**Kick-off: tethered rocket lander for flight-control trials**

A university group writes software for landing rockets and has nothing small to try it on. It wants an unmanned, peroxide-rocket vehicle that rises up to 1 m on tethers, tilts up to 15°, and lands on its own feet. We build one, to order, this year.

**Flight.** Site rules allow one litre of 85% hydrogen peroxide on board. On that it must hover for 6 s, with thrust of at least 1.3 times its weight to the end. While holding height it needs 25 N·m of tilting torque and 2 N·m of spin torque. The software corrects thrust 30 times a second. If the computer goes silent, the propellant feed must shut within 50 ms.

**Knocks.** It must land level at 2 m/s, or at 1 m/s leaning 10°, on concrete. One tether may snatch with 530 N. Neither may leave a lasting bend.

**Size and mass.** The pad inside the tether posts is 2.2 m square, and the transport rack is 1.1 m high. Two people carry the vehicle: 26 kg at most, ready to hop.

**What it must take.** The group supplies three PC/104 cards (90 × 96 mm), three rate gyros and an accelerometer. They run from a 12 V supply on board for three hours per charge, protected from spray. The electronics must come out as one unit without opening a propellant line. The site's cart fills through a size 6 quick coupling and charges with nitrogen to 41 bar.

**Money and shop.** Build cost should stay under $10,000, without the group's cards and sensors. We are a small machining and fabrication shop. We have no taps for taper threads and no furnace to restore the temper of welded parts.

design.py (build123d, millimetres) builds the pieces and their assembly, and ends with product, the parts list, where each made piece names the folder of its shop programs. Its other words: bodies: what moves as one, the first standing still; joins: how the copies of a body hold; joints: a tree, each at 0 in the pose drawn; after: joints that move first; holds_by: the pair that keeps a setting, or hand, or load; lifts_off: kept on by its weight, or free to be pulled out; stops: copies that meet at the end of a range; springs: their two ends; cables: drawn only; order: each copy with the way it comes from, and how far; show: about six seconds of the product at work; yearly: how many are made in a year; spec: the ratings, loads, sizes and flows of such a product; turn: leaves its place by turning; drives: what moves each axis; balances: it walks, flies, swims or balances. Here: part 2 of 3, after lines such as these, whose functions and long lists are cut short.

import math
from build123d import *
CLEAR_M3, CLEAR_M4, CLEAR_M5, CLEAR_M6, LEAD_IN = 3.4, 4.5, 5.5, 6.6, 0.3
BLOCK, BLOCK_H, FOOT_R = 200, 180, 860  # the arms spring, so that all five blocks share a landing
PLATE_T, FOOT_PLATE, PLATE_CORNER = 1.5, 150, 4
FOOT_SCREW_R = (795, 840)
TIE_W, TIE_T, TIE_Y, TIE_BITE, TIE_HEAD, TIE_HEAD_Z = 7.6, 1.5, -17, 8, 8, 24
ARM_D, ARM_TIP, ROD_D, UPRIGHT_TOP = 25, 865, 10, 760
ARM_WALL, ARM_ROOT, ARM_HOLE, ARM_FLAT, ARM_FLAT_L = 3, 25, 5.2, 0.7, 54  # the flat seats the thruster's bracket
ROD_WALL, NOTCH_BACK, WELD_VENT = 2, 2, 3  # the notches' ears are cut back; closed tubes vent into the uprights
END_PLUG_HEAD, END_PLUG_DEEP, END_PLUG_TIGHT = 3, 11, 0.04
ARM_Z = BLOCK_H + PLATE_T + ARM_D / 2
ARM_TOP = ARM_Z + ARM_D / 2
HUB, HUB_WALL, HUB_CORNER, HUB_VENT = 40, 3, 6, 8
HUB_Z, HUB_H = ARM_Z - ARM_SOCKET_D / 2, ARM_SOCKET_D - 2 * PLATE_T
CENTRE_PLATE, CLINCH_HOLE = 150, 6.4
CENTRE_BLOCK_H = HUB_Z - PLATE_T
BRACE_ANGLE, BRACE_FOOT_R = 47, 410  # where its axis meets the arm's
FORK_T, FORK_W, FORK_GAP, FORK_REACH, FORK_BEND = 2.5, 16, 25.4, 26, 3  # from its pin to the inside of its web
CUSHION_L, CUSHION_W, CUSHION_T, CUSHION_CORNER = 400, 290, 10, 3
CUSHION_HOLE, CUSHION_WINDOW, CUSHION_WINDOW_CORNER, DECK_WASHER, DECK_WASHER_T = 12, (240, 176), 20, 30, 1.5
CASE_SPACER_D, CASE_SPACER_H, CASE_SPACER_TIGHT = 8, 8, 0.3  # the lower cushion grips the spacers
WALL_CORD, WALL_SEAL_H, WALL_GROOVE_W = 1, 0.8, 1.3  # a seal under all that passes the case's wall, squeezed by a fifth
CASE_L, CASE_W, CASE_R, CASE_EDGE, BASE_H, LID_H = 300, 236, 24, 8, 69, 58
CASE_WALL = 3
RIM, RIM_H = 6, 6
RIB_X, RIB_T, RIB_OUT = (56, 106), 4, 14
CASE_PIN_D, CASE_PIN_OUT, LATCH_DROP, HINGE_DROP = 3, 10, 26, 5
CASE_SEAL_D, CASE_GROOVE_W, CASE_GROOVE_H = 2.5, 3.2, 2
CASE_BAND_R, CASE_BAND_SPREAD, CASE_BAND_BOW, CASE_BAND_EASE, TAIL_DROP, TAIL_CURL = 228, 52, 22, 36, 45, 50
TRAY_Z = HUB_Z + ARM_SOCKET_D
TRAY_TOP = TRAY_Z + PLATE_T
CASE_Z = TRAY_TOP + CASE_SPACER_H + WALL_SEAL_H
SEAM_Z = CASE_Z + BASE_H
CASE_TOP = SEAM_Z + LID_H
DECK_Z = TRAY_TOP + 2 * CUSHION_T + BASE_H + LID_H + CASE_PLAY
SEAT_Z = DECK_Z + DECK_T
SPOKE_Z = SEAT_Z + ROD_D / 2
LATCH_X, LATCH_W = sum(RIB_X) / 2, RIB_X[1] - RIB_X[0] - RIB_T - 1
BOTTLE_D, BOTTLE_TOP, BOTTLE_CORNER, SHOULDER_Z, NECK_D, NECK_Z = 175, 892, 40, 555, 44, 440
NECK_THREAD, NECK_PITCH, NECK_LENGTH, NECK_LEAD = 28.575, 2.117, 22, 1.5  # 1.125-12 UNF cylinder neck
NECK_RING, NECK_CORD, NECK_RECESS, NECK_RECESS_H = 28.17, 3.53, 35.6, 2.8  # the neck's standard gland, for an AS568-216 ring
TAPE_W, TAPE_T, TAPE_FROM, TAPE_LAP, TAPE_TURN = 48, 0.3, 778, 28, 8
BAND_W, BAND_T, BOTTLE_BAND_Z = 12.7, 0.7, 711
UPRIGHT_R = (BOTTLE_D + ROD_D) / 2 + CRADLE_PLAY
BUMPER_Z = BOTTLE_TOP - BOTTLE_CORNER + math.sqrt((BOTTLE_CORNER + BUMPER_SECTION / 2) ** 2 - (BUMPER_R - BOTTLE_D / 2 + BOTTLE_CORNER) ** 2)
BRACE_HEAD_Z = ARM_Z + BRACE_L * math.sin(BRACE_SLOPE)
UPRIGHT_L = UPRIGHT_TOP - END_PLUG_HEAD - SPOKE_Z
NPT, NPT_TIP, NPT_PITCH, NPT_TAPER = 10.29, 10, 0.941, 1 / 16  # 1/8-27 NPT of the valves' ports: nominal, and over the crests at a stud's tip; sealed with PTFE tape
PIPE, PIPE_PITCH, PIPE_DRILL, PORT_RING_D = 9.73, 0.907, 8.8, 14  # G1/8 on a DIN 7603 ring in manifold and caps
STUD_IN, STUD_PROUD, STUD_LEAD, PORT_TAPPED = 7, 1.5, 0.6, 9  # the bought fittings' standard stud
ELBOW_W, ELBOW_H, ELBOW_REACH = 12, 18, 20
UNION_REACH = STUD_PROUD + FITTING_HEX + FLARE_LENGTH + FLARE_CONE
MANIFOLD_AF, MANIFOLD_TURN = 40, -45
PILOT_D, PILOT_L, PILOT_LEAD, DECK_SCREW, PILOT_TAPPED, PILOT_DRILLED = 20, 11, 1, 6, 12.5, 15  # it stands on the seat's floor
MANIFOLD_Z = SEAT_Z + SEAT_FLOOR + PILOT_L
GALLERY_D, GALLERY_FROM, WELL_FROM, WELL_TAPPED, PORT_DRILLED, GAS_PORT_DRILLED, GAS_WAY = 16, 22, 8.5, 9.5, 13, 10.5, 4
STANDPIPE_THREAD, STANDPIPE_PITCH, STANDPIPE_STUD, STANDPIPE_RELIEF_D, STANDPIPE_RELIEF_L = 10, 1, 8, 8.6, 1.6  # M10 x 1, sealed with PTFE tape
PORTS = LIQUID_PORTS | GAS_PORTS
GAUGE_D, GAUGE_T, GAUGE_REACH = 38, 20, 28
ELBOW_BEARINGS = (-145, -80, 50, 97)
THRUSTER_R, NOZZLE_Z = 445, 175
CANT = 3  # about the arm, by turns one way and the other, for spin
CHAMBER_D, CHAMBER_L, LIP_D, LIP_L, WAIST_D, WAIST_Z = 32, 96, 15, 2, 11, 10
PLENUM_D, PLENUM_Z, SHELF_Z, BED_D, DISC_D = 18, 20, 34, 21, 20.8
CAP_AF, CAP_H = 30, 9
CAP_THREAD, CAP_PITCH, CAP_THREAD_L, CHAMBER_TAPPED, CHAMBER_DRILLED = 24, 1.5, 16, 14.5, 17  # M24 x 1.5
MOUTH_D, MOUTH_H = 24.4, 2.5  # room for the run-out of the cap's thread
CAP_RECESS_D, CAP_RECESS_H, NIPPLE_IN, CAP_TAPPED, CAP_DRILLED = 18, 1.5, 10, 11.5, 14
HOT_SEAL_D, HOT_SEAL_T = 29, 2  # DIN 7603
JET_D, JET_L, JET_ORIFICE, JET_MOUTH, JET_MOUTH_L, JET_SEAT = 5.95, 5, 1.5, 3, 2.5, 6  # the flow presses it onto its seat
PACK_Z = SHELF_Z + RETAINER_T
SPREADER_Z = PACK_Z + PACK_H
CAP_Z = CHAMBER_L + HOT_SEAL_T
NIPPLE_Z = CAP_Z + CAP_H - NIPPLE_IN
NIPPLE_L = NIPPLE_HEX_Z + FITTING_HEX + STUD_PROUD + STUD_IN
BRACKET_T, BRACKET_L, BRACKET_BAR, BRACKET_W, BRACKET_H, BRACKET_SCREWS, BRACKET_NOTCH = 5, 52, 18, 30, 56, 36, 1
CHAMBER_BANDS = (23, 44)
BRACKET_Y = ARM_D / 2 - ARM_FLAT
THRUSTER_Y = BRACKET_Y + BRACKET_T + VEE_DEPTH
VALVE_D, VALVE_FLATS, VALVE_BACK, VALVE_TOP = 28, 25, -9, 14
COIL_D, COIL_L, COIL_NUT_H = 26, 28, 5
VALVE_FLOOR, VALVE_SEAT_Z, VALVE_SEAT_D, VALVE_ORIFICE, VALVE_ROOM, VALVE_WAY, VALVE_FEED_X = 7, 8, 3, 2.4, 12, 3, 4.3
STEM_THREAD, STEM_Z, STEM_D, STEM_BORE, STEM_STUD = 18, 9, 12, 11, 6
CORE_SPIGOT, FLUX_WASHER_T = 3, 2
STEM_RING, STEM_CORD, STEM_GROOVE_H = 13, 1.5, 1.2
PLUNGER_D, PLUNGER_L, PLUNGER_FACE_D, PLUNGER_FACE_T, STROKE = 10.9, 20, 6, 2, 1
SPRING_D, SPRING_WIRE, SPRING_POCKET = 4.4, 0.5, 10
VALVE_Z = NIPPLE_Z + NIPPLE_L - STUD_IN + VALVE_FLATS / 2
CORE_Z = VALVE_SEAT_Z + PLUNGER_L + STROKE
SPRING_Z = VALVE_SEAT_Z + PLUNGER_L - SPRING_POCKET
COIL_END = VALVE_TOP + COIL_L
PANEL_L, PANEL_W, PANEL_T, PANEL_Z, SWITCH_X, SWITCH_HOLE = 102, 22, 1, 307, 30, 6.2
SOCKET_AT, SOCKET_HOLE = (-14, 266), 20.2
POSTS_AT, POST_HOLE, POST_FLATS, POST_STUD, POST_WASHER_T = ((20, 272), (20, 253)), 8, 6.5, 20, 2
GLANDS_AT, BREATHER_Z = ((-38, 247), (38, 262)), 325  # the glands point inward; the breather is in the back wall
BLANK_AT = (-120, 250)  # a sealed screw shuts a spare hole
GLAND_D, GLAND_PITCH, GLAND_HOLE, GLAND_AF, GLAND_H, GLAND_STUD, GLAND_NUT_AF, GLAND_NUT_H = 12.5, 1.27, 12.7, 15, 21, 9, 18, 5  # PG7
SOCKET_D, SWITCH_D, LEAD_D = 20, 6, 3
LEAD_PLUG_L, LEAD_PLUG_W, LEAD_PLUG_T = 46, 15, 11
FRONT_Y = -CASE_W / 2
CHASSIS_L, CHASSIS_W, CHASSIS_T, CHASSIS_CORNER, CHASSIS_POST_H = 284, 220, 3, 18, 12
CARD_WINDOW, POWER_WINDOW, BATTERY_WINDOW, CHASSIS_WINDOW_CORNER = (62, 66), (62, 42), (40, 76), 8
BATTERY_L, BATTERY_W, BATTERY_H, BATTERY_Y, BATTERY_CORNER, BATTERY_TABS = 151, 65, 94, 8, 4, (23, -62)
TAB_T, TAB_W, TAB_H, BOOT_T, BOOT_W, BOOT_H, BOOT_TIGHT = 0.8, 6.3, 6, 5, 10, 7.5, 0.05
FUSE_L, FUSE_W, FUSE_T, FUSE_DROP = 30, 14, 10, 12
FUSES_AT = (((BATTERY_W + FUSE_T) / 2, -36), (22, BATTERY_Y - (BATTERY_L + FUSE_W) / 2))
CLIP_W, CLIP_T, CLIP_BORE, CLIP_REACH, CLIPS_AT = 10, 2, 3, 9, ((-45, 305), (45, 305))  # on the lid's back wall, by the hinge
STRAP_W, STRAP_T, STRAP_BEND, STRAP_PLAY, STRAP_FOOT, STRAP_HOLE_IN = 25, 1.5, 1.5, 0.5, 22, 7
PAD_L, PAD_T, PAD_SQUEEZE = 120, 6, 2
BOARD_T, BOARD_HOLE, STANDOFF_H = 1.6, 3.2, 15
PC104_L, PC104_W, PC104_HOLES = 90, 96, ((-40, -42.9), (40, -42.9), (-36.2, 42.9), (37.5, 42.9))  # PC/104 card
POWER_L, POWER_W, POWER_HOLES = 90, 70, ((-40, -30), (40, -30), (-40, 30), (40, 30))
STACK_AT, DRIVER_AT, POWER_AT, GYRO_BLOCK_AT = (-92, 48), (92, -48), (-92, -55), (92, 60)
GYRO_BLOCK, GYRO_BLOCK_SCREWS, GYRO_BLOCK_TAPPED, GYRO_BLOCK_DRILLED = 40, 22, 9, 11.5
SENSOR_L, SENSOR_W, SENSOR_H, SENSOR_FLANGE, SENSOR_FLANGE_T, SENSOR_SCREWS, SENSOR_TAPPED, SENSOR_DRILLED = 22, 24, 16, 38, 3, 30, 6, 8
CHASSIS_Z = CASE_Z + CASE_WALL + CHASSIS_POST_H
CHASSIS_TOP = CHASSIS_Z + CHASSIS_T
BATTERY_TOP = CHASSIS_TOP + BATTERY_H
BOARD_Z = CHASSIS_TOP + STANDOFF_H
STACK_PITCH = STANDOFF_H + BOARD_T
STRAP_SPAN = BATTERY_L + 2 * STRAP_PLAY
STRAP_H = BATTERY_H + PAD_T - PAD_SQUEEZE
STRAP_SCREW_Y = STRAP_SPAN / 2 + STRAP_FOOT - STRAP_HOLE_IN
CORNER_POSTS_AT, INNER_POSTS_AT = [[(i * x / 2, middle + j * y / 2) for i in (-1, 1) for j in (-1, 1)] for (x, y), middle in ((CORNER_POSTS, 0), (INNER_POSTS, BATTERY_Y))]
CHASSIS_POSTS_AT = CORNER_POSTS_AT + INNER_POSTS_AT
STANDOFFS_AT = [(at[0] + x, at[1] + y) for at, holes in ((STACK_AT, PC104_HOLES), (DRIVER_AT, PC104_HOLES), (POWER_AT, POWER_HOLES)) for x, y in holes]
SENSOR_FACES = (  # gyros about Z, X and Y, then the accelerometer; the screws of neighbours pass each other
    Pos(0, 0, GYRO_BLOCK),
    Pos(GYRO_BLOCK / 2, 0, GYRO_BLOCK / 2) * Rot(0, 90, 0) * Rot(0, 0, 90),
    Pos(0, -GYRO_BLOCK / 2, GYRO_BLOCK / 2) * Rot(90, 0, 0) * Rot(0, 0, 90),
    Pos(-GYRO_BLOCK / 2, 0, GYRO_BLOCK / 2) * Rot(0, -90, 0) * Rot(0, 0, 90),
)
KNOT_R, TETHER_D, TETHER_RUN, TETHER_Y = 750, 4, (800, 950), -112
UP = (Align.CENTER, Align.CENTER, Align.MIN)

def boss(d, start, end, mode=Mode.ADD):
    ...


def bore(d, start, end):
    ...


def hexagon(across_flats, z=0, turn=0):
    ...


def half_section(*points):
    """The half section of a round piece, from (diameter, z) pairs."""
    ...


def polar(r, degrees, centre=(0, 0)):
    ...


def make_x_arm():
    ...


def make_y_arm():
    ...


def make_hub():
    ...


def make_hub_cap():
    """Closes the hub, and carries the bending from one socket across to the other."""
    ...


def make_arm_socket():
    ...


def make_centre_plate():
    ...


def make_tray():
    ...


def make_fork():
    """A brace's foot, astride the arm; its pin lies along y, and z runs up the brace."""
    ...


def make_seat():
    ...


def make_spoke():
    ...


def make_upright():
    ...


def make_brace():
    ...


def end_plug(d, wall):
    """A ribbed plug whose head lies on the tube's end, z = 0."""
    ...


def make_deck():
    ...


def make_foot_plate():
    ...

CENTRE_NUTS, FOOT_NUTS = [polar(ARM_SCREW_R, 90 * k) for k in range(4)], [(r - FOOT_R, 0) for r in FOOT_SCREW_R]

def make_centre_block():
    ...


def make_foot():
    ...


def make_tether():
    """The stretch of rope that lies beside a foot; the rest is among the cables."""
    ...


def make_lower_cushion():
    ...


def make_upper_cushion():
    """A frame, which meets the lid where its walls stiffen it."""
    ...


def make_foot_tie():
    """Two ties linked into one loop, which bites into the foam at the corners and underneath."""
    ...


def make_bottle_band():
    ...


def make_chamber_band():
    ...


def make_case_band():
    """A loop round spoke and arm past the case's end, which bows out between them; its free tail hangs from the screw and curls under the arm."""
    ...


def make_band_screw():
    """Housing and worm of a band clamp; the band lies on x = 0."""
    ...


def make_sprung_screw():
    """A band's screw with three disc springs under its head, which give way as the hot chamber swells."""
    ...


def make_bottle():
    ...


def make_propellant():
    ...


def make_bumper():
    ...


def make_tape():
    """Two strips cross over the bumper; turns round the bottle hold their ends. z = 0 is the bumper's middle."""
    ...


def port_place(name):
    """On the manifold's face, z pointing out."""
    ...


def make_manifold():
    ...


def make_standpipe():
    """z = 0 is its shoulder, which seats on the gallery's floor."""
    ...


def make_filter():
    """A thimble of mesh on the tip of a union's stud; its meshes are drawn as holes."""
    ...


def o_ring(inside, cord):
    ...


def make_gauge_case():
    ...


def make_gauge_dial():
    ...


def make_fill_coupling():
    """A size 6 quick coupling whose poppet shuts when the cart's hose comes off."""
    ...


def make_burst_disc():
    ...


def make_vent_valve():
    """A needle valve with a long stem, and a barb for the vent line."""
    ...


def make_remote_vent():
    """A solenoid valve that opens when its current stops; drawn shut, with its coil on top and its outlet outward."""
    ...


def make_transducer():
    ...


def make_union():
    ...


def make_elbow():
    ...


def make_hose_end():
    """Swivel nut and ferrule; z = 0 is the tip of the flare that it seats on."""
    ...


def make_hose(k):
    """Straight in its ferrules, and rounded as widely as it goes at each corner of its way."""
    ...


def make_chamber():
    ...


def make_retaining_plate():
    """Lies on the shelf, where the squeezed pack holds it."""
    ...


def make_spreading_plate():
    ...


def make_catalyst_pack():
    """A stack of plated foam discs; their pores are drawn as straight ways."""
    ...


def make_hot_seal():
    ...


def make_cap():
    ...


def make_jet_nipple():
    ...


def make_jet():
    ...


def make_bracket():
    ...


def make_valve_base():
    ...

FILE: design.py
def make_valve_stem():
    """A thin tube that isn't magnetic, so the flux has to cross from plunger to core."""
    with BuildPart() as stem:
        boss(STEM_THREAD, STEM_Z, VALVE_TOP)
        boss(STEM_D, VALVE_TOP, CORE_Z + CORE_SPIGOT)
        bore(STEM_BORE, STEM_Z, CORE_Z + CORE_SPIGOT)
    return stem.part


def make_valve_core():
    """The fixed pole; it comes welded into the stem's end, and carries the coil's nut."""
    with BuildPart() as core:
        boss(STEM_BORE, CORE_Z, CORE_Z + CORE_SPIGOT)
        boss(STEM_D, CORE_Z + CORE_SPIGOT, COIL_END - 0.5)
        boss(STEM_STUD, CORE_Z, COIL_END + COIL_NUT_H + 1)
    return core.part


def make_valve_plunger():
    with BuildPart() as plunger:
        with BuildSketch(Plane.XY.offset(VALVE_SEAT_Z)):
            Circle(PLUNGER_D / 2)
            with PolarLocations(PLUNGER_D / 2, 2):  # flutes let the liquid past
                Circle(1, mode=Mode.SUBTRACT)
        extrude(amount=PLUNGER_L)
        bore(PLUNGER_FACE_D, VALVE_SEAT_Z, VALVE_SEAT_Z + PLUNGER_FACE_T)
        bore(SPRING_D + 0.4, SPRING_Z, CORE_Z)
    return plunger.part


def make_plunger_face():
    with BuildPart() as face:
        boss(PLUNGER_FACE_D, VALVE_SEAT_Z, VALVE_SEAT_Z + PLUNGER_FACE_T)
    return face.part


def make_valve_spring():
    return washer(SPRING_D - 2 * SPRING_WIRE, SPRING_D, CORE_Z - SPRING_Z)


def make_flux_washer():
    """Lies under the coil, and leads the flux from the cover's rim back to the plunger."""
    return washer(STEM_D + 0.2, COIL_D - 2.3, FLUX_WASHER_T)


def make_valve_coil():
    with BuildPart() as coil:
        boss(COIL_D - 2.4, VALVE_TOP + FLUX_WASHER_T, COIL_END - 1.5)
        bore(STEM_D + 0.2, VALVE_TOP, COIL_END)
    return coil.part


def make_coil_cover():
    with BuildPart() as cover:
        boss(COIL_D, VALVE_TOP, COIL_END)
        fillet(cover.edges().group_by(Axis.Z)[-1], 2)
        bore(COIL_D - 2.2, VALVE_TOP, COIL_END - 1.5)
        bore(STEM_D + 0.2, VALVE_TOP, COIL_END - 0.5)
        bore(STEM_STUD + 0.2, VALVE_TOP, COIL_END)
        with Locations(Pos(0, 0, COIL_END - 7) * Rot(0, -90, 0)):  # the leads leave underneath
            bore(4, 0, COIL_D)
    return cover.part


def make_coil_nut():
    with BuildPart() as nut:
        extrude(hexagon(11, COIL_END), amount=COIL_NUT_H)
        bore(STEM_STUD, COIL_END, COIL_END + COIL_NUT_H)
    return nut.part


# ---------------------------------------------------------------- case

def case_half(height):
    """Base or lid, lying on its floor: wall, rim, and ribs that guard latches and hinges."""
    with BuildPart() as half:
        with BuildSketch():
            RectangleRounded(CASE_L, CASE_W, CASE_R)
        extrude(amount=height)
        fillet(half.edges().group_by(Axis.Z)[0], CASE_EDGE)
        with BuildSketch(Plane.XY.offset(height - RIM_H)):
            RectangleRounded(CASE_L + 2 * RIM, CASE_W + 2 * RIM, CASE_R + RIM)
        extrude(amount=RIM_H)
        near, far = CASE_W / 2, CASE_W / 2 + RIB_OUT
        with BuildSketch(*[Plane.YZ.offset(side * x) for side in (-1, 1) for x in RIB_X]):
            Polygon((near, CASE_EDGE), (far, height - 34), (far, height), (-far, height), (-far, height - 34), (-near, CASE_EDGE), align=None)
        extrude(amount=RIB_T / 2, both=True)
        with BuildPart(mode=Mode.SUBTRACT) as room:
            with BuildSketch(Plane.XY.offset(CASE_WALL)):
                RectangleRounded(CASE_L - 2 * CASE_WALL, CASE_W - 2 * CASE_WALL, CASE_R - CASE_WALL)
            extrude(amount=height)
            fillet(room.edges().group_by(Axis.Z)[0], CASE_EDGE - CASE_WALL)
    return half.part


def seal_line(grow=0):
    """The case's seal runs along the middle of the rim."""
    out = RIM - CASE_WALL + 2 * grow
    with BuildSketch() as line:
        RectangleRounded(CASE_L + out, CASE_W + out, CASE_R + out / 2)
    return line.sketch


def make_case_base():
    with BuildPart() as base:
        add(case_half(BASE_H))
        extrude(Pos(0, 0, BASE_H) * (seal_line(CASE_GROOVE_W / 2) - seal_line(-CASE_GROOVE_W / 2)), amount=CASE_GROOVE_H, dir=(0, 0, -1), mode=Mode.SUBTRACT)
        with Locations(*[Pos(0, side * (CASE_W / 2 + CASE_PIN_OUT), BASE_H - drop) * Rot(0, 90, 0) for side, drop in ((-1, LATCH_DROP), (1, HINGE_DROP))]):
            Cylinder(CASE_PIN_D / 2, CASE_L, mode=Mode.SUBTRACT)
        for places, d, flats in (([SOCKET_AT], SOCKET_HOLE, SOCKET_HOLE), (POSTS_AT, POST_HOLE, POST_FLATS), (GLANDS_AT, GLAND_HOLE, GLAND_HOLE),
                                 ([BLANK_AT], CLEAR_M4, CLEAR_M4)):
            with BuildSketch(*[Plane(Pos(x, FRONT_Y, z - CASE_Z) * Rot(90, 0, 0)) for x, z in places]):
                Circle(d / 2)
                if flats < d:
                    Rectangle(flats, d + 1, mode=Mode.INTERSECT)
            extrude(amount=-CASE_WALL, mode=Mode.SUBTRACT)
        with Locations(*CHASSIS_POSTS_AT):
            bore(CLEAR_M4, 0, CASE_WALL)
    return base.part


def make_case_lid():
    with BuildPart() as lid:
        add(case_half(LID_H))
        knuckle = (CASE_W / 2 + CASE_PIN_OUT, LID_H + HINGE_DROP)
        with BuildSketch(*[Plane.YZ.offset(side * LATCH_X) for side in (-1, 1)]):
            with Locations((knuckle[0], LID_H)):
                SlotCenterToCenter(2 * HINGE_DROP, 7.4, rotation=90)
            with Locations((knuckle[0] - 3, LID_H - RIM_H / 2)):
                Rectangle(6, RIM_H)
            with Locations(knuckle):
                Circle(CASE_PIN_D / 2 + 0.05, mode=Mode.SUBTRACT)
        extrude(amount=LATCH_W / 2, both=True)
        with Locations(*[Pos(side * SWITCH_X, FRONT_Y, CASE_TOP - PANEL_Z) * Rot(90, 0, 0) for side in (-1, 1)]):
            bore(SWITCH_HOLE, -CASE_WALL, 0)
        for places, d in (([(0, BREATHER_Z)], GLAND_HOLE), (CLIPS_AT, CLEAR_M4)):
            with Locations(*[Pos(-x, CASE_W / 2, CASE_TOP - z) * Rot(-90, 0, 0) for x, z in places]):
                bore(d, -CASE_WALL, 0)
    return lid.part


def make_case_seal():
    with BuildPart() as seal:
        way = seal_line().wire()
        with BuildSketch(Plane(way @ 0, z_dir=way % 0)):
            Circle(CASE_SEAL_D / 2)
        sweep(path=way)
    return seal.part


def make_latch():
    """Swings on its pin and hooks over the lid's rim."""
    top, face = LATCH_DROP + RIM_H, CASE_PIN_OUT - RIM
    with BuildPart() as latch:
        with BuildSketch(Plane.YZ):
            Polygon((-4, -12), (-1, -12), (face - 0.2, 0), (face - 0.2, top), (face + 4.5, top), (face + 4.5, top + 2.5), (0, top + 4), (-2, top), (-4, 0), align=None)
            Circle(CASE_PIN_D / 2 + 0.05, mode=Mode.SUBTRACT)
        extrude(amount=LATCH_W / 2, both=True)
    return latch.part


def make_case_pin():
    with BuildPart() as pin:
        Cylinder(CASE_PIN_D / 2, RIB_X[1] - RIB_X[0] + RIB_T, rotation=(0, 90, 0))
    return pin.part


def make_switch_panel():
    with BuildPart() as panel:
        with BuildSketch():
            RectangleRounded(PANEL_L, PANEL_W, PLATE_CORNER)
            with GridLocations(2 * SWITCH_X, 0, 2, 1):
                Circle(SWITCH_HOLE / 2, mode=Mode.SUBTRACT)
        extrude(amount=PANEL_T)
    return panel.part


def ring_groove(d, z):
    """The groove for a wall seal round a shank of diameter d, from z up."""
    revolve(half_section((d, z), (d + 2 * WALL_GROOVE_W, z), (d + 2 * WALL_GROOVE_W, z + WALL_SEAL_H), (d, z + WALL_SEAL_H)), Axis.Z, mode=Mode.SUBTRACT)


def make_switch():
    """z = 0 is the wall's outer face, as for all that sits in the wall."""
    with BuildPart() as switch:
        with Locations((0, 0, -CASE_WALL - 9.7)):
            Box(10, 13.2, 9.7, align=UP)
        with Locations((0, 0, -CASE_WALL - 11), (0, 4.7, -CASE_WALL - 11)):
            Box(2, 0.8, 6)
        boss(SWITCH_D, -CASE_WALL, 9 - CASE_WALL)
        ring_groove(SWITCH_D, -CASE_WALL - WALL_SEAL_H)
        with Locations(Pos(0, 0, 3) * Rot(7, 0, 0)):
            Cone(1, 1.4, 12, align=UP)
    return switch.part


def panel_nut(thread, across_flats, height):
    with BuildPart() as nut:
        extrude(hexagon(across_flats), amount=height)
        bore(thread, 0, height)
    return nut.part


def socket_pins():
    return [(0, 0)] + [polar(5.5, 90 + 360 * (k + 0.5) / 7) for k in range(7)]


def make_valve_socket():
    with BuildPart() as socket:
        boss(SOCKET_D, -CASE_WALL - 8.5, 13 - CASE_WALL)
        boss(24, -CASE_WALL - 2.5, -CASE_WALL)
        ring_groove(SOCKET_D, -CASE_WALL - WALL_SEAL_H)
        bore(17, 1 - CASE_WALL, 13)
        with Locations((0, 8.5, 1 - CASE_WALL)):  # keyway
            Box(2.2, 1.2, 13, align=UP, mode=Mode.SUBTRACT)
        with Locations(*socket_pins()):
            boss(1.5, -CASE_WALL - 13.5, 11 - CASE_WALL)
    return socket.part


def make_valve_plug():
    """z = 0 is its front end."""
    with BuildPart() as plug:
        with BuildSketch(Plane.XY.offset(4.5)):  # the screwed ring
            Circle(11.75)
            with PolarLocations(11.75, 24):
                Rectangle(0.7, 0.8, mode=Mode.SUBTRACT)
        extrude(amount=11)
        bore(SOCKET_D, 0, 12)
        revolve(half_section((0, 0), (16.7, 0), (16.7, 15.5), (21, 15.5), (21, 34), (14, 37), (14, 45), (10, 45), (10, 37), (0, 37)), Axis.Z)
        with Locations((0, 8.15, 0)):  # key
            Box(1.8, 0.9, 12, align=UP)
        with Locations(*socket_pins()):
            bore(1.56, 0, 11)
    return plug.part


def make_charge_post():
    with BuildPart() as post:
        revolve(half_section((0, -POST_STUD), (4, -POST_STUD), (4, 0), (12, 0), (12, 4), (10, 4.5), (12, 5), (11, 21), (9, 22), (4, 22), (4, 5), (0, 5)), Axis.Z)
        with BuildSketch():  # the flats keep it from turning
            Circle(POST_HOLE / 2 - 0.1)
            Rectangle(POST_FLATS - 0.2, POST_HOLE, mode=Mode.INTERSECT)
        extrude(amount=0.5 - CASE_WALL)
        ring_groove(POST_HOLE, 0)
    return post.part


def gland_body(height, hole):
    """Gland or breather; z = 0 is the wall on which its sealing ring lies."""
    with BuildPart() as body:
        extrude(hexagon(GLAND_AF, WALL_SEAL_H), amount=4)
        boss(GLAND_AF - 0.6, 4, height)
        fillet(body.edges().group_by(Axis.Z)[-1], height / 5)
        boss(GLAND_D, -GLAND_STUD, WALL_SEAL_H)
        bore(7, -GLAND_STUD, 4)
        bore(hole, 0, height)
    return body.part


def make_gland():
    return gland_body(GLAND_H, LEAD_D)  # closed on its lead


def make_breather():
    return gland_body(8, 2)  # lets the battery's gas out; the membrane isn't drawn


def make_lead_plug():
    """A mated pair of sealed in-line housings; their rubber seals aren't drawn."""
    with BuildPart() as plug:
        Box(LEAD_PLUG_W, LEAD_PLUG_T, LEAD_PLUG_L, align=UP)
        fillet(plug.edges().filter_by(Axis.Z), 2)
        with Locations((0, LEAD_PLUG_T / 2, LEAD_PLUG_L / 2)):
            Box(5, 4, 14)
        bore(4, 0, LEAD_PLUG_L)
    return plug.part


# ---------------------------------------------------------------- inside the case

def make_chassis():
    with BuildPart() as chassis:
        with BuildSketch():
            RectangleRounded(CHASSIS_L, CHASSIS_W, CHASSIS_CORNER)
            for at, window in ((STACK_AT, CARD_WINDOW), (DRIVER_AT, CARD_WINDOW), (POWER_AT, POWER_WINDOW), ((0, BATTERY_Y), BATTERY_WINDOW)):
                with Locations(at):
                    RectangleRounded(*window, CHASSIS_WINDOW_CORNER, mode=Mode.SUBTRACT)
            with Locations(*CHASSIS_POSTS_AT):
                Circle(CLEAR_M4 / 2, mode=Mode.SUBTRACT)
            with Locations(GYRO_BLOCK_AT):
                with GridLocations(GYRO_BLOCK_SCREWS, 0, 2, 1):
                    Circle(CLEAR_M4 / 2, mode=Mode.SUBTRACT)
            with Locations(*STANDOFFS_AT):
                Circle(3 / 2, mode=Mode.SUBTRACT)  # tapped M3
            with Locations((0, BATTERY_Y)):
                with GridLocations(0, 2 * STRAP_SCREW_Y, 1, 2):
                    Circle(4 / 2, mode=Mode.SUBTRACT)  # tapped M4
        extrude(amount=CHASSIS_T)
    return chassis.part


def make_battery():
    with BuildPart() as battery:
        Box(BATTERY_W, BATTERY_L, BATTERY_H, align=UP)
        fillet(battery.edges().filter_by(Axis.Z), BATTERY_CORNER)
        with Locations(*[(side * BATTERY_TABS[0], BATTERY_TABS[1], BATTERY_H) for side in (-1, 1)]):
            Box(TAB_T, TAB_W, TAB_H, align=UP)
    return battery.part


def make_terminal_boot():
    """A push-on flag terminal in its nylon housing, which covers the battery's tab."""
    with BuildPart() as boot:
        Box(BOOT_T, BOOT_W, BOOT_H, align=UP)
        fillet(boot.edges().group_by(Axis.Z)[-1], 1)
        Box(TAB_T - BOOT_TIGHT, TAB_W, TAB_H, align=UP, mode=Mode.SUBTRACT)
    return boot.part


def make_fuse_holder():
    """Stuck to the battery's side, close to its terminal; the cap covers a blade fuse."""
    with BuildPart() as holder:
        Box(FUSE_T, FUSE_W, FUSE_L, align=UP)
        fillet(holder.edges().filter_by(Axis.Z), 2)
        with Locations((0, -FUSE_W / 2, FUSE_L / 2)):
            Box(FUSE_T - 2, FUSE_W, FUSE_L - 10)
        bore(LEAD_D, 0, FUSE_L)
    return holder.part


def make_lead_clip():
    """A P-clip; z = 0 is the wall that it is screwed to."""
    eye = CLIP_BORE / 2 + CLIP_T / 2
    with BuildPart() as clip:
        with BuildSketch(Plane.XZ):
            with Locations((-CLIP_W / 2, 0)):
                Rectangle(CLIP_W / 2 + CLIP_REACH, CLIP_T, align=(Align.MIN, Align.MIN))
            with Locations((CLIP_REACH, eye)):
                Circle(eye)
                Circle(CLIP_BORE / 2, mode=Mode.SUBTRACT)
        extrude(amount=CLIP_W / 2, both=True)
        bore(CLEAR_M4, 0, CLIP_T)
    return clip.part


def make_battery_strap():
    y, t = STRAP_SPAN / 2, STRAP_T
    with BuildPart() as strap:
        with BuildSketch(Plane.YZ) as hat:
            Polygon((0, STRAP_H), (y, STRAP_H), (y, 0), (y + STRAP_FOOT, 0), (y + STRAP_FOOT, t), (y + t, t), (y + t, STRAP_H + t), (0, STRAP_H + t), align=None)
            for corners, radius in (([(y, STRAP_H), (y + t, t)], STRAP_BEND), ([(y + t, STRAP_H + t), (y, 0)], STRAP_BEND + t)):
                fillet([v for v in hat.vertices() if any(math.dist((v.X, v.Y), c) < 0.01 for c in corners)], radius)
            mirror(about=Plane.YZ)
        extrude(amount=STRAP_W / 2, both=True)
        with GridLocations(0, 2 * STRAP_SCREW_Y, 1, 2):
            bore(CLEAR_M4, 0, t)
    return strap.part


def make_battery_pad():
    with BuildPart() as pad:
        with BuildSketch():
            RectangleRounded(STRAP_W, PAD_L, PLATE_CORNER)
        extrude(amount=PAD_T)
    return pad.part


def bare_board(length, width, holes):
    with BuildPart() as board:
        with BuildSketch():
            Rectangle(length, width)
            with Locations(*holes):
                Circle(BOARD_HOLE / 2, mode=Mode.SUBTRACT)
        extrude(amount=BOARD_T)
    return board.part


def make_driver_board():
    return bare_board(PC104_L, PC104_W, PC104_HOLES)


def make_power_board():
    return bare_board(POWER_L, POWER_W, POWER_HOLES)


def pc104_card(parts, bus_height):
    """A bought card with its bus connector and its larger parts (x, y, length, width, height)."""
    with BuildPart() as card:
        add(bare_board(PC104_L, PC104_W, PC104_HOLES))
        for x, y, length, width, height in [(1, -34, 81, 5, bus_height), (6, -39, 51, 5, bus_height), *parts]:
            with Locations((x, y, BOARD_T)):
                Box(length, width, height, align=UP)
    return card.part


def make_processor_card():
    return pc104_card([(-10, 0, 36, 36, 9), (24, 5, 20, 28, 3), (0, 32, 50, 10, 4), (41, 10, 6, 30, 8), (-41, -15, 6, 14, 9)], STANDOFF_H)


def make_analogue_card():
    return pc104_card([(-15, -8, 24, 24, 4), (14, 18, 32, 12, 5), (-18, 24, 20, 14, 9), (41, 6, 6, 56, 8)], STANDOFF_H)


def make_radio_card():
    return pc104_card([(8, 6, 70, 56, 7), (-38, 6, 24, 54, 8)], 11)


def make_gyro_block():
    with BuildPart() as block:
        Box(GYRO_BLOCK, GYRO_BLOCK, GYRO_BLOCK, align=UP)
        with GridLocations(GYRO_BLOCK_SCREWS, 0, 2, 1):
            bore(4, 0, GYRO_BLOCK_TAPPED)
            bore(3.3, 0, GYRO_BLOCK_DRILLED)
        with Locations(*SENSOR_FACES):
            with GridLocations(SENSOR_SCREWS, 0, 2, 1):
                bore(3, -SENSOR_TAPPED, 0)
                bore(2.5, -SENSOR_DRILLED, 0)
    return block.part


def make_sensor():
    """The flanged can of a rate gyro or of the accelerometer."""
    with BuildPart() as sensor:
        with BuildSketch():
            RectangleRounded(SENSOR_FLANGE, SENSOR_W, 3)
            with GridLocations(SENSOR_SCREWS, 0, 2, 1):
                Circle(CLEAR_M3 / 2, mode=Mode.SUBTRACT)
        extrude(amount=SENSOR_FLANGE_T)
        with BuildSketch():
            RectangleRounded(SENSOR_L, SENSOR_W, 2)
        extrude(amount=SENSOR_H)
    return sensor.part


# ---------------------------------------------------------------- standard parts

def washer(inside, outside, thickness):
    with BuildPart() as ring:
        boss(outside, 0, thickness)
        bore(inside, 0, thickness)
    return ring.part


def socket_screw(d, length, head, height, key, button=False):
    with BuildPart() as screw:
        boss(head, 0, height)
        fillet(screw.edges().group_by(Axis.Z)[-1], 0.8 * height if button else 0.1 * d)
        boss(d, -length, 0)
        extrude(hexagon(key, 0.45 * height), amount=height, mode=Mode.SUBTRACT)
    return screw.part


def make_lock_nut():
    with BuildPart() as nut:
        extrude(hexagon(8), amount=4.7)
        revolve(half_section((0, 4.7), (7.5, 4.7), (6.4, 6.2), (0, 6.2)), Axis.Z)
        bore(5, 0, 6.2)
    return nut.part


def make_clinch_nut():
    with BuildPart() as nut:
        boss(8.7, 0, 2)
        boss(CLINCH_HOLE, -0.9, 0)
        bore(5, -0.9, 2)
    return nut.part


def make_standoff():
    with BuildPart() as standoff:
        extrude(hexagon(5.5), amount=STANDOFF_H)
        boss(3, -6, 0)
        bore(3, STANDOFF_H - 6, STANDOFF_H)
    return standoff.part


# ---------------------------------------------------------------- places

STATIONS = [Rot(0, 0, 90 * k) for k in range(4)]
MOUNTS = [s * Pos(THRUSTER_R, 0, ARM_Z) * Rot(CANT * (-1) ** k, 0, 0) for k, s in enumerate(STATIONS)]
ENGINES = [m * Pos(0, THRUSTER_Y, NOZZLE_Z - ARM_Z) for m in MOUNTS]
VALVES = [e * Pos(0, 0, VALVE_Z) * Rot(0, -90, 0) for e in ENGINES]
ELBOWS = [e * Pos(0, 0, VALVE_Z + VALVE_FLATS / 2) * Rot(0, 0, bearing - 90 * k) for k, (e, bearing) in enumerate(zip(ENGINES, ELBOW_BEARINGS))]
ELBOW_TIPS = [e * Pos(ELBOW_REACH, 0, ELBOW_H) * Rot(0, 90, 0) for e in ELBOWS]
MANIFOLD = Pos(0, 0, MANIFOLD_Z) * Rot(0, 0, MANIFOLD_TURN)
PORT = {name: MANIFOLD * port_place(name) for name in PORTS}
UNIONS = [place for name, place in PORT.items() if name.startswith("hose")]
UNION_TIPS = [u * Pos(0, 0, UNION_REACH) for u in UNIONS]
BRACKET_BOLTS = [m * Pos(side * BRACKET_SCREWS / 2, 0, 0) * Rot(-90, 0, 0) for m in MOUNTS for side in (-1, 1)]
ARM_PLACES = [m * Pos(-THRUSTER_R, 0, 0) for m in MOUNTS]
FORKS = [s * Pos(BRACE_FOOT_R, 0, ARM_Z) * Rot(0, BRACE_ANGLE - 90, 0) for s in STATIONS]
FORK_BOLTS = [s * Pos(BRACE_FOOT_R, 0, ARM_Z) * Rot(-90, 0, 0) for s in STATIONS]
SENSORS = [Pos(*GYRO_BLOCK_AT, CHASSIS_TOP) * face for face in SENSOR_FACES]
FLIP = Rot(180, 0, 0)


def in_wall(x, z):
    return Pos(x, FRONT_Y, z) * Rot(90, 0, 0)


CHAMBER_BAND_PLACES = [m * Pos(0, THRUSTER_Y, z) for m in MOUNTS for z in CHAMBER_BANDS]
CASE_BAND_PLACES = [s * Pos(CASE_BAND_R, 0, 0) * Rot(0, 0, 90) * Rot(90, 0, 0) for s in STATIONS[0::2]]
SPRUNG_SCREWS = [b * Rot(0, 0, 10) * Pos(CHAMBER_D / 2, 0, 0) * FLIP for b in CHAMBER_BAND_PLACES]
BAND_SCREWS = [*[b * Pos(CASE_BAND_SPREAD / 2, ARM_Z + CASE_BAND_EASE + 8, 0) * FLIP for b in CASE_BAND_PLACES], Rot(0, 0, -45) * Pos(BOTTLE_D / 2, 0, BOTTLE_BAND_Z)]
TERMINALS = [Pos(side * BATTERY_TABS[0], BATTERY_Y + BATTERY_TABS[1], BATTERY_TOP) for side in (1, -1)]
FUSES = [Pos(*at, BATTERY_TOP - FUSE_DROP - FUSE_L) for at in FUSES_AT]
CLIPS = [Pos(x, CASE_W / 2 - CASE_WALL, z) * Rot(90, 0, 0) for x, z in CLIPS_AT]
WALL_SCREWS = [in_wall(*BLANK_AT), *[place * FLIP * Pos(0, 0, CASE_WALL) for place in CLIPS]]
WALL_NUTS = [place * FLIP * Pos(0, 0, CASE_WALL + under) for place, under in zip(WALL_SCREWS, (0, CLIP_T, CLIP_T))]
SWITCHES = [in_wall(side * SWITCH_X, PANEL_Z) for side in (-1, 1)]
GLANDS = [in_wall(*at) * FLIP * Pos(0, 0, CASE_WALL) for at in GLANDS_AT]
BREATHER = Pos(0, CASE_W / 2, BREATHER_Z) * Rot(-90, 0, 0)
LEAD_PLUGS = [in_wall(*at) * Pos(0, -drop, out) * Rot(droop, 0, 0) for at, (out, drop, droop) in zip(GLANDS_AT, ((20, 5, 35), (28, 11, 48)))]

if __name__ == "__main__":
    foot, x_arm, y_arm = make_foot(), make_x_arm(), make_y_arm()
    spoke, upright, brace, fork, rope = make_spoke(), make_upright(), make_brace(), make_fork(), make_tether()
    hub_cap, arm_socket, clinch_nut = make_hub_cap(), make_arm_socket(), make_clinch_nut()
    arm_plug, upright_plug = end_plug(ARM_D, ARM_WALL), end_plug(ROD_D, ROD_WALL)
    foot_plate, foot_tie, sprung_screw, strainer = make_foot_plate(), make_foot_tie(), make_sprung_screw(), make_filter()
    bracket, chamber_band, case_band, band_screw, lock_nut = make_bracket(), make_chamber_band(), make_case_band(), make_band_screw(), make_lock_nut()
    chamber, retaining_plate, pack, spreading_plate = make_chamber(), make_retaining_plate(), make_catalyst_pack(), make_spreading_plate()
    hot_seal, cap, nipple, jet = make_hot_seal(), make_cap(), make_jet_nipple(), make_jet()
    valve_base, stem, plunger, plunger_face, spring = make_valve_base(), make_valve_stem(), make_valve_plunger(), make_plunger_face(), make_valve_spring()

    core, flux_washer = make_valve_core(), make_flux_washer()
    stem_ring, coil, coil_cover, coil_nut = o_ring(STEM_RING, STEM_CORD), make_valve_coil(), make_coil_cover(), make_coil_nut()
    union, elbow, hose_end, port_ring = make_union(), make_elbow(), make_hose_end(), washer(10.2, PORT_RING_D, STUD_PROUD)
    latch, case_pin, switch, post, gland, lead_plug = make_latch(), make_case_pin(), make_switch(), make_charge_post(), make_gland(), make_lead_plug()
    gland_ring, gland_nut, floor_seal = washer(GLAND_D, GLAND_AF, WALL_CORD), panel_nut(GLAND_D, GLAND_NUT_AF, GLAND_NUT_H), washer(4, 8, WALL_CORD)
    switch_ring, post_ring = o_ring(SWITCH_D, WALL_CORD), o_ring(POST_HOLE, WALL_CORD)
    sensor, standoff, chassis_post = make_sensor(), make_standoff(), panel_nut(4, 7, CHASSIS_POST_H)
    switch_nut, post_nut, post_washer, m5_washer = panel_nut(SWITCH_D, 8, 2), panel_nut(4, 7, 3.2), washer(4.3, 12, POST_WASHER_T), washer(5.3, 10, 1)
    boot, fuse_holder, lead_clip, case_spacer = make_terminal_boot(), make_fuse_holder(), make_lead_clip(), washer(4.3, CASE_SPACER_D, CASE_SPACER_H)
    m3x6, m3x8 = [socket_screw(3, length, 5.5, 3, 2.5) for length in (6, 8)]
    m4x8, m4x10 = [socket_screw(4, length, 7, 4, 3) for length in (8, 10)]
    button_m4x6, button_m4x10, button_m4x18 = [socket_screw(4, length, 7.6, 2.2, 2.5, button=True) for length in (6, 10, 18)]
    button_m5x35, button_m5x40 = [socket_screw(5, length, 9.5, 2.75, 3, button=True) for length in (35, 40)]
    gauge_face = PORT["gauge"] * Pos(0, GAUGE_T / 2 - 3, GAUGE_REACH) * Rot(-90, 0, 0)

    assembly = Compound(children=[
        Pos(0, 0, 0) * make_centre_block(),  # Centre block-1
        Pos(0, 0, CENTRE_BLOCK_H) * make_centre_plate(),  # Centre plate-1
        *[Pos(*at, CENTRE_BLOCK_H) * FLIP * clinch_nut for at in CENTRE_NUTS],  # Arm nut
        Pos(0, 0, HUB_Z + PLATE_T) * make_hub(),  # Hub-1
        *[Pos(0, 0, z) * hub_cap for z in (HUB_Z, TRAY_Z - PLATE_T)],  # Hub cap
        *[s * Pos(HUB / 2, 0, ARM_Z) * Rot(0, 90, 0) * arm_socket for s in STATIONS],  # Arm socket
        *[place * x_arm for place in ARM_PLACES[0::2]],  # X arm
        *[place * y_arm for place in ARM_PLACES[1::2]],  # Y arm
        Pos(0, 0, TRAY_Z) * make_tray(),  # Tray-1
        *[Pos(*at, TRAY_TOP) * button_m5x35 for at in CENTRE_NUTS],  # Arm screw
        Pos(0, 0, SEAT_Z) * make_seat(),  # Seat-1
        *[s * Pos(0, 0, SPOKE_Z) * Rot(0, 90, 0) * spoke for s in STATIONS],  # Spoke
        *[s * Pos(UPRIGHT_R, 0, SPOKE_Z) * upright for s in STATIONS],  # Upright
        *[s * Pos(UPRIGHT_R, 0, BRACE_HEAD_Z) * Rot(0, 90 + BRACE_ANGLE, 0) * brace for s in STATIONS],  # Brace
        *[place * fork for place in FORKS],  # Fork
        *[b * Pos(0, 0, FORK_GAP / 2 + FORK_T) * button_m5x40 for b in FORK_BOLTS],  # Fork screw
        *[b * FLIP * Pos(0, 0, FORK_GAP / 2 + FORK_T) * lock_nut for b in FORK_BOLTS],  # Fork nut
        *[s * Pos(ARM_TIP - END_PLUG_HEAD, 0, ARM_Z) * Rot(0, 90, 0) * arm_plug for s in STATIONS],  # Arm plug
        *[s * Pos(UPRIGHT_R, 0, SPOKE_Z + UPRIGHT_L) * upright_plug for s in STATIONS],  # Upright plug
        *[s * Pos(FOOT_R, 0, BLOCK_H) * foot_plate for s in STATIONS],  # Foot plate
        *[s * Pos(r, 0, ARM_TOP) * button_m5x35 for s in STATIONS for r in FOOT_SCREW_R],  # Foot screw
        *[s * Pos(r, 0, BLOCK_H) * FLIP * lock_nut for s in STATIONS for r in FOOT_SCREW_R],  # Foot nut
        *[s * Pos(FOOT_R, 0, 0) * foot for s in STATIONS],  # Foot
        *[s * Pos(FOOT_R, TIE_Y, 0) * Rot(90, 0, 0) * foot_tie for s in STATIONS],  # Foot tie
        *[s * Pos(0, TETHER_Y, TETHER_D / 2) * Rot(0, 90, 0) * rope for s in STATIONS],  # Tether
        *[m * Pos(0, BRACKET_Y + BRACKET_T, 0) * Rot(90, 0, 0) * bracket for m in MOUNTS],  # Bracket
        *[b * Pos(0, 0, BRACKET_Y + BRACKET_T) * button_m5x40 for b in BRACKET_BOLTS],  # Bracket screw
        *[b * FLIP * Pos(0, 0, ARM_D / 2) * m5_washer for b in BRACKET_BOLTS],  # Bracket washer
        *[b * FLIP * Pos(0, 0, ARM_D / 2 + 1) * lock_nut for b in BRACKET_BOLTS],  # Bracket nut
        *[b * chamber_band for b in CHAMBER_BAND_PLACES],  # Chamber band
        *[b * sprung_screw for b in SPRUNG_SCREWS],  # Sprung screw
        *[e * chamber for e in ENGINES],  # Chamber
        *[e * Pos(0, 0, SHELF_Z) * retaining_plate for e in ENGINES],  # Retaining plate
        *[e * Pos(0, 0, PACK_Z) * pack for e in ENGINES],  # Catalyst pack
        *[e * Pos(0, 0, SPREADER_Z) * spreading_plate for e in ENGINES],  # Spreading plate
        *[e * Pos(0, 0, CHAMBER_L) * hot_seal for e in ENGINES],  # Hot seal
        *[e * Pos(0, 0, CAP_Z) * cap for e in ENGINES],  # Cap
        *[e * Pos(0, 0, CAP_Z + CAP_H) * port_ring for e in ENGINES],  # Cap ring
        *[e * Pos(0, 0, NIPPLE_Z) * nipple for e in ENGINES],  # Jet nipple
        *[e * Pos(0, 0, NIPPLE_Z + NIPPLE_L - JET_L) * jet for e in ENGINES],  # Jet
        *[v * valve_base for v in VALVES],  # Valve base
        *[v * Pos(0, 0, STEM_Z - STEM_GROOVE_H / 2) * stem_ring for v in VALVES],  # Stem O-ring
        *[v * plunger for v in VALVES],  # Valve plunger
        *[v * plunger_face for v in VALVES],  # Plunger face
        *[v * Pos(0, 0, SPRING_Z) * spring for v in VALVES],  # Valve spring
        *[v * stem for v in VALVES],  # Valve stem
        *[v * core for v in VALVES],  # Valve core
        *[v * Pos(0, 0, VALVE_TOP) * flux_washer for v in VALVES],  # Flux washer
        *[v * coil for v in VALVES],  # Valve coil
        *[v * coil_cover for v in VALVES],  # Coil cover
        *[v * coil_nut for v in VALVES],  # Coil nut
        *[e * elbow for e in ELBOWS],  # Elbow
        MANIFOLD * make_manifold(),  # Manifold-1
        Pos(0, 0, NECK_Z + NECK_RECESS_H / 2) * o_ring(NECK_RING, NECK_CORD),  # Neck O-ring-1
        Pos(0, 0, MANIFOLD_Z + GALLERY_FROM) * make_standpipe(),  # Standpipe-1
        PORT["gauge"] * make_gauge_case(),  # Gauge-1
        gauge_face * make_gauge_dial(),  # Gauge dial-1
        PORT["fill"] * make_fill_coupling(),  # Fill coupling-1
        PORT["burst disc"] * make_burst_disc(),  # Burst disc-1
        PORT["vent"] * make_vent_valve(),  # Vent valve-1
        PORT["remote vent"] * make_remote_vent(),  # Remote vent-1
        PORT["transducer"] * make_transducer(),  # Transducer-1
        *[u * union for u in UNIONS],  # Union
        *[u * Pos(0, 0, -STUD_IN) * strainer for u in UNIONS],  # Filter
        *[place * port_ring for place in PORT.values()],  # Port ring
        *[tip * hose_end for tip in UNION_TIPS + ELBOW_TIPS],  # Hose end
        Pos(0, 0, 0) * make_hose(0),  # Far right hose-1
        Pos(0, 0, 0) * make_hose(1),  # Far left hose-1
        Pos(0, 0, 0) * make_hose(2),  # Near left hose-1
        Pos(0, 0, 0) * make_hose(3),  # Near right hose-1
        Pos(0, 0, NECK_Z) * make_bottle(),  # Bottle-1
        Pos(0, 0, SHOULDER_Z) * make_propellant(),  # Propellant-1
        Pos(0, 0, BOTTLE_BAND_Z) * make_bottle_band(),  # Bottle band-1
        Pos(0, 0, BUMPER_Z) * make_bumper(),  # Bumper-1
        Pos(0, 0, BUMPER_Z) * Rot(0, 0, TAPE_TURN) * make_tape(),  # Bumper tape-1
        Pos(0, 0, DECK_Z) * make_deck(),  # Deck-1
        Pos(0, 0, DECK_Z) * FLIP * washer(6.4, DECK_WASHER, DECK_WASHER_T),  # Deck washer-1
        Pos(0, 0, DECK_Z - DECK_WASHER_T) * FLIP * socket_screw(DECK_SCREW, 16, 10.5, 3.3, 4, button=True),  # Deck screw-1
        Pos(0, 0, TRAY_TOP) * make_lower_cushion(),  # Lower cushion-1
        Pos(0, 0, DECK_Z - CUSHION_T) * make_upper_cushion(),  # Upper cushion-1
        *[b * case_band for b in CASE_BAND_PLACES],  # Case band
        *[b * band_screw for b in BAND_SCREWS],  # Band screw
        Pos(0, 0, CASE_Z) * make_case_base(),  # Case base-1
        Pos(0, 0, SEAM_Z - CASE_GROOVE_H / 2) * make_case_seal(),  # Case seal-1
        Pos(0, 0, CASE_TOP) * Rot(0, 180, 0) * make_case_lid(),  # Case lid-1
        *[Pos(side * LATCH_X, FRONT_Y - CASE_PIN_OUT, SEAM_Z - LATCH_DROP) * latch for side in (-1, 1)],  # Latch
        *[Pos(side * LATCH_X, j * (CASE_W / 2 + CASE_PIN_OUT), SEAM_Z - drop) * case_pin for side in (-1, 1) for j, drop in ((-1, LATCH_DROP), (1, HINGE_DROP))],  # Case pin
        in_wall(0, PANEL_Z) * make_switch_panel(),  # Switch panel-1
        *[s * switch for s in SWITCHES],  # Switch
        *[s * Pos(0, 0, -CASE_WALL - WALL_SEAL_H / 2) * switch_ring for s in SWITCHES],  # Switch O-ring
        *[s * Pos(0, 0, PANEL_T) * switch_nut for s in SWITCHES],  # Switch nut
        in_wall(*SOCKET_AT) * make_valve_socket(),  # Valve socket-1
        in_wall(*SOCKET_AT) * Pos(0, 0, -CASE_WALL - WALL_SEAL_H / 2) * o_ring(SOCKET_D, WALL_CORD),  # Socket O-ring-1
        in_wall(*SOCKET_AT) * panel_nut(SOCKET_D, 23, 2),  # Socket nut-1
        in_wall(*SOCKET_AT) * Pos(0, 0, 1 - CASE_WALL) * make_valve_plug(),  # Valve plug-1
        *[in_wall(*at) * post for at in POSTS_AT],  # Charge post
        *[in_wall(*at) * Pos(0, 0, WALL_SEAL_H / 2) * post_ring for at in POSTS_AT],  # Post O-ring
        *[in_wall(*at) * FLIP * Pos(0, 0, CASE_WALL) * post_washer for at in POSTS_AT],  # Post washer
        *[in_wall(*at) * FLIP * Pos(0, 0, CASE_WALL + POST_WASHER_T) * post_nut for at in POSTS_AT],  # Post nut
        *[g * gland for g in GLANDS],  # Gland
        BREATHER * make_breather(),  # Breather-1
        *[g * gland_ring for g in [*GLANDS, BREATHER]],  # Gland ring
        *[g * FLIP * Pos(0, 0, CASE_WALL) * gland_nut for g in [*GLANDS, BREATHER]],  # Gland nut
        *[p * lead_plug for p in LEAD_PLUGS],  # Lead plug
        *[place * floor_seal for place in WALL_SCREWS],  # Wall seal
        *[place * Pos(0, 0, WALL_SEAL_H) * button_m4x10 for place in WALL_SCREWS],  # Wall screw
        *[place * post_nut for place in WALL_NUTS],  # Wall nut
        *[place * lead_clip for place in CLIPS],  # Lead clip
        *[Pos(*at, CASE_Z) * FLIP * floor_seal for at in CHASSIS_POSTS_AT],  # Floor seal
        *[Pos(*at, CASE_Z - WALL_SEAL_H) * FLIP * button_m4x10 for at in INNER_POSTS_AT],  # Floor screw
        *[Pos(*at, TRAY_TOP) * case_spacer for at in CORNER_POSTS_AT],  # Case spacer
        *[Pos(*at, TRAY_Z) * FLIP * button_m4x18 for at in CORNER_POSTS_AT],  # Case screw
        *[Pos(*at, CASE_Z + CASE_WALL) * chassis_post for at in CHASSIS_POSTS_AT],  # Chassis post
        Pos(0, 0, CHASSIS_Z) * make_chassis(),  # Chassis-1
        *[Pos(*at, CHASSIS_TOP) * m4x8 for at in CHASSIS_POSTS_AT],  # Chassis screw
        Pos(0, BATTERY_Y, CHASSIS_TOP) * make_battery(),  # Battery-1
        *[place * boot for place in TERMINALS],  # Terminal boot
        FUSES[0] * fuse_holder,  # Coil fuse-1
        FUSES[1] * fuse_holder,  # Logic fuse-1
        Pos(0, BATTERY_Y, BATTERY_TOP) * make_battery_pad(),  # Battery pad-1
        Pos(0, BATTERY_Y, CHASSIS_TOP) * make_battery_strap(),  # Battery strap-1
        *[Pos(0, BATTERY_Y + side * STRAP_SCREW_Y, CHASSIS_TOP + STRAP_T) * button_m4x6 for side in (-1, 1)],  # Strap screw
        *[Pos(*at, CHASSIS_TOP) * standoff for at in STANDOFFS_AT],  # Standoff
        *[Pos(*at, CHASSIS_TOP + level * STACK_PITCH) * standoff for level in (1, 2) for at in STANDOFFS_AT[:4]],  # Standoff
        Pos(*STACK_AT, BOARD_Z) * make_processor_card(),  # Processor card-1
        Pos(*STACK_AT, BOARD_Z + STACK_PITCH) * make_analogue_card(),  # Analogue card-1
        Pos(*STACK_AT, BOARD_Z + 2 * STACK_PITCH) * make_radio_card(),  # Radio card-1
        Pos(*DRIVER_AT, BOARD_Z) * make_driver_board(),  # Driver board-1
        Pos(*POWER_AT, BOARD_Z) * make_power_board(),  # Power board-1
        *[Pos(*at, BOARD_Z + BOARD_T + 2 * STACK_PITCH * (k < 4)) * m3x6 for k, at in enumerate(STANDOFFS_AT)],  # Board screw
        Pos(*GYRO_BLOCK_AT, CHASSIS_TOP) * make_gyro_block(),  # Gyro block-1
        *[Pos(*GYRO_BLOCK_AT, CHASSIS_Z) * Pos(side * GYRO_BLOCK_SCREWS / 2, 0, 0) * FLIP * m4x10 for side in (-1, 1)],  # Block screw
        *[s * sensor for s in SENSORS[:3]],  # Rate gyro
        SENSORS[3] * sensor,  # Accelerometer-1
        *[s * Pos(side * SENSOR_SCREWS / 2, 0, SENSOR_FLANGE_T) * m3x8 for s in SENSORS for side in (-1, 1)],  # Sensor screw
    ])


# ---------------------------------------------------------------- product

def point(place, x=0, y=0, z=0):
    return [round(v, 3) for v in (place * Pos(x, y, z)).position]


def heading(place, x=0, y=0, z=1):
    return [round(v, 6) for v in (place * Pos(x, y, z)).position - place.position]


def copies(name, count, first=1):
    return [f"{name}-{k}" for k in range(first, first + count)]


def made(folder, material, finish, **more):
    return {"folder": folder, "material": material, "finish": finish, **more}


def bought(name, material, finish, grams, *threads, **more):
    return {"bought": name, "material": material, "finish": finish, "grams": grams, **({"threads": list(threads)} if threads else {}), **more}


def thread(male, d, pitch, start, end, place=Pos()):
    return {"male": male, "d": d, "pitch": pitch, "from": point(place, z=start), "to": point(place, z=end)}


def npt(male, start, end, place=Pos()):
    return {**thread(male, NPT, NPT_PITCH, start, end, place), "taper": "1:16"}


def put(*names, way=None, travel=30, **more):
    return {"put": [n for name in names for n in ([name] if isinstance(name, str) else name)], **({"from": list(way), "travel": travel} if way else {}), **more}


ALUMINIUM, SHEET, BRASS, STAINLESS, STEEL = "aluminium 6061-T6", "aluminium 5052-H32", "brass C360", "stainless steel 316", "structural steel S355"
CRADLE_TUBE = "steel 4130, normalised"  # in S355 an upright may just yield when a tether snatches
FRAME_PAINT, FOAM, ORANGE, BLUE, RED, ROPE = "#2b2b30 paint", "#57505f plastic", "#c8330f plastic", "#27389a paint", "#8e1b3a paint", "#a89f68 plastic"
VALVE = "nitrous solenoid valve, normally closed, 12 V 4 A, 1/8 NPT, 100 bar"
HOSE = "braided PTFE hose, bore 3.4, with size 4 swivel ends, 200 bar"
CASE = "protector case 310 x 250 x 127, polypropylene, drilled for its fittings"
BAND = "worm-drive band clamp, 12.7 mm stainless band cut to length"
SPRUNG_BAND = "constant-tension worm-drive clamp with disc springs, 12.7 mm stainless band, 2 mm of give"
UNION = "flare union, size 4 to G1/8, with a thimble strainer of stainless mesh"
SOCKET = "keyed round panel socket, sealed, 20 mm, 8 pins, 5 A"
GAUGE = "pressure gauge 38, 0 to 100 bar, G1/8"
TOGGLE = "miniature lever switch, sealed, single pole, 3 A"
POST = "insulated charging terminal, sealed, for a 4 mm plug, M4 stud, 16 A"
PIPE_STUD = thread(True, PIPE, PIPE_PITCH, -STUD_IN, STUD_PROUD)
GLAND_THREAD = thread(True, GLAND_D, GLAND_PITCH, -GLAND_STUD, 0)
HOSES = ["Far right hose", "Far left hose", "Near left hose", "Near right hose"]
ARMS = ["X arm-1", "Y arm-1", "X arm-2", "Y arm-2"]
FOUR = range(1, 5)
ABOVE, BELOW, FRONT, BACK = (0, 0, 1), (0, 0, -1), (0, -1, 0), (0, 1, 0)
OUTWARD = [heading(s, 1, 0, 0) for s in STATIONS]

PIECES = {
    "Centre block": made("centre_block", "foam", FOAM),
    "Foot": made("foot", "foam", FOAM),
    "Lower cushion": made("lower_cushion", "foam", FOAM),
    "Upper cushion": made("upper_cushion", "foam", FOAM),

    "Hub": made("hub", STEEL, FRAME_PAINT),
    "Hub cap": made("hub_cap", STEEL, FRAME_PAINT),
    "Arm socket": made("arm_socket", STEEL, FRAME_PAINT),
    "X arm": made("x_arm", ALUMINIUM, FRAME_PAINT),
    "Y arm": made("y_arm", ALUMINIUM, FRAME_PAINT),
    "Seat": made("seat", STEEL, FRAME_PAINT),
    "Spoke": made("spoke", CRADLE_TUBE, FRAME_PAINT),
    "Upright": made("upright", CRADLE_TUBE, FRAME_PAINT),
    "Brace": made("brace", CRADLE_TUBE, FRAME_PAINT),
    "Fork": made("fork", STEEL, FRAME_PAINT),
    "Centre plate": made("centre_plate", ALUMINIUM, "aluminium"),
    "Tray": made("tray", ALUMINIUM, "aluminium"),
    "Foot plate": made("foot_plate", ALUMINIUM, "aluminium"),
    "Deck": made("deck", ALUMINIUM, "aluminium"),
    "Bracket": made("bracket", "stainless steel 304", "stainless steel"),
    "Chamber": made("chamber", BRASS, "brass", threads=[thread(False, CAP_THREAD, CAP_PITCH, CHAMBER_L - MOUTH_H, CHAMBER_L - CHAMBER_TAPPED)]),
    "Retaining plate": made("retaining_plate", STAINLESS, "stainless steel"),
    "Spreading plate": made("spreading_plate", STAINLESS, "stainless steel"),
    "Cap": made("cap", BRASS, "brass", threads=[thread(True, CAP_THREAD, CAP_PITCH, -CAP_THREAD_L, -HOT_SEAL_T), thread(False, PIPE, PIPE_PITCH, CAP_H, CAP_H - CAP_TAPPED)]),
    "Jet nipple": made("jet_nipple", STAINLESS, "stainless steel", threads=[thread(True, PIPE, PIPE_PITCH, 0, NIPPLE_IN), npt(True, NIPPLE_L, NIPPLE_L - STUD_IN)]),
    "Jet": made("jet", STAINLESS, "stainless steel"),
    "Manifold": made("manifold", ALUMINIUM, "aluminium"),
    "Standpipe": made("standpipe", ALUMINIUM, "aluminium", threads=[thread(True, STANDPIPE_THREAD, STANDPIPE_PITCH, -STANDPIPE_STUD, -STANDPIPE_RELIEF_L)]),
    "Switch panel": made("switch_panel", ALUMINIUM, "aluminium"),
    "Chassis": made("chassis", ALUMINIUM, "aluminium"),
    "Battery strap": made("battery_strap", SHEET, "aluminium"),
    "Battery pad": made("battery_pad", "foam", FOAM),
    "Gyro block": made("gyro_block", ALUMINIUM, "aluminium"),
    "Driver board": made("driver_board", "FR4", "green plastic"),
    "Power board": made("power_board", "FR4", "green plastic"),

    "Bottle": bought("aluminium nitrous bottle 175 x 450, 7.6 litres, 124 bar, neck 1.125-12 UNF", ALUMINIUM, "#8b8e96 paint", 4500, thread(False, NECK_THREAD, NECK_PITCH, NECK_RECESS_H, 30)),
    "Propellant": bought("hydrogen peroxide, 1 litre", "water", "clear", 1200),
    "Bumper": bought("inner tube 4.10/3.50-4", "rubber", "#26262b rubber", 190),
    "Bumper tape": bought("cloth duct tape 48 mm", "fabric", "#a4a9b4 plastic", 30, flexible=True),
    "Bottle band": bought(BAND, "stainless steel 304", "stainless steel", 40, flexible=True),
    "Case band": bought(BAND, "stainless steel 304", "#77746f paint", 36, flexible=True),
    "Chamber band": bought(SPRUNG_BAND, "stainless steel 304", "stainless steel", 8, flexible=True),
    "Band screw": bought(BAND, "stainless steel 304", "stainless steel", 9),
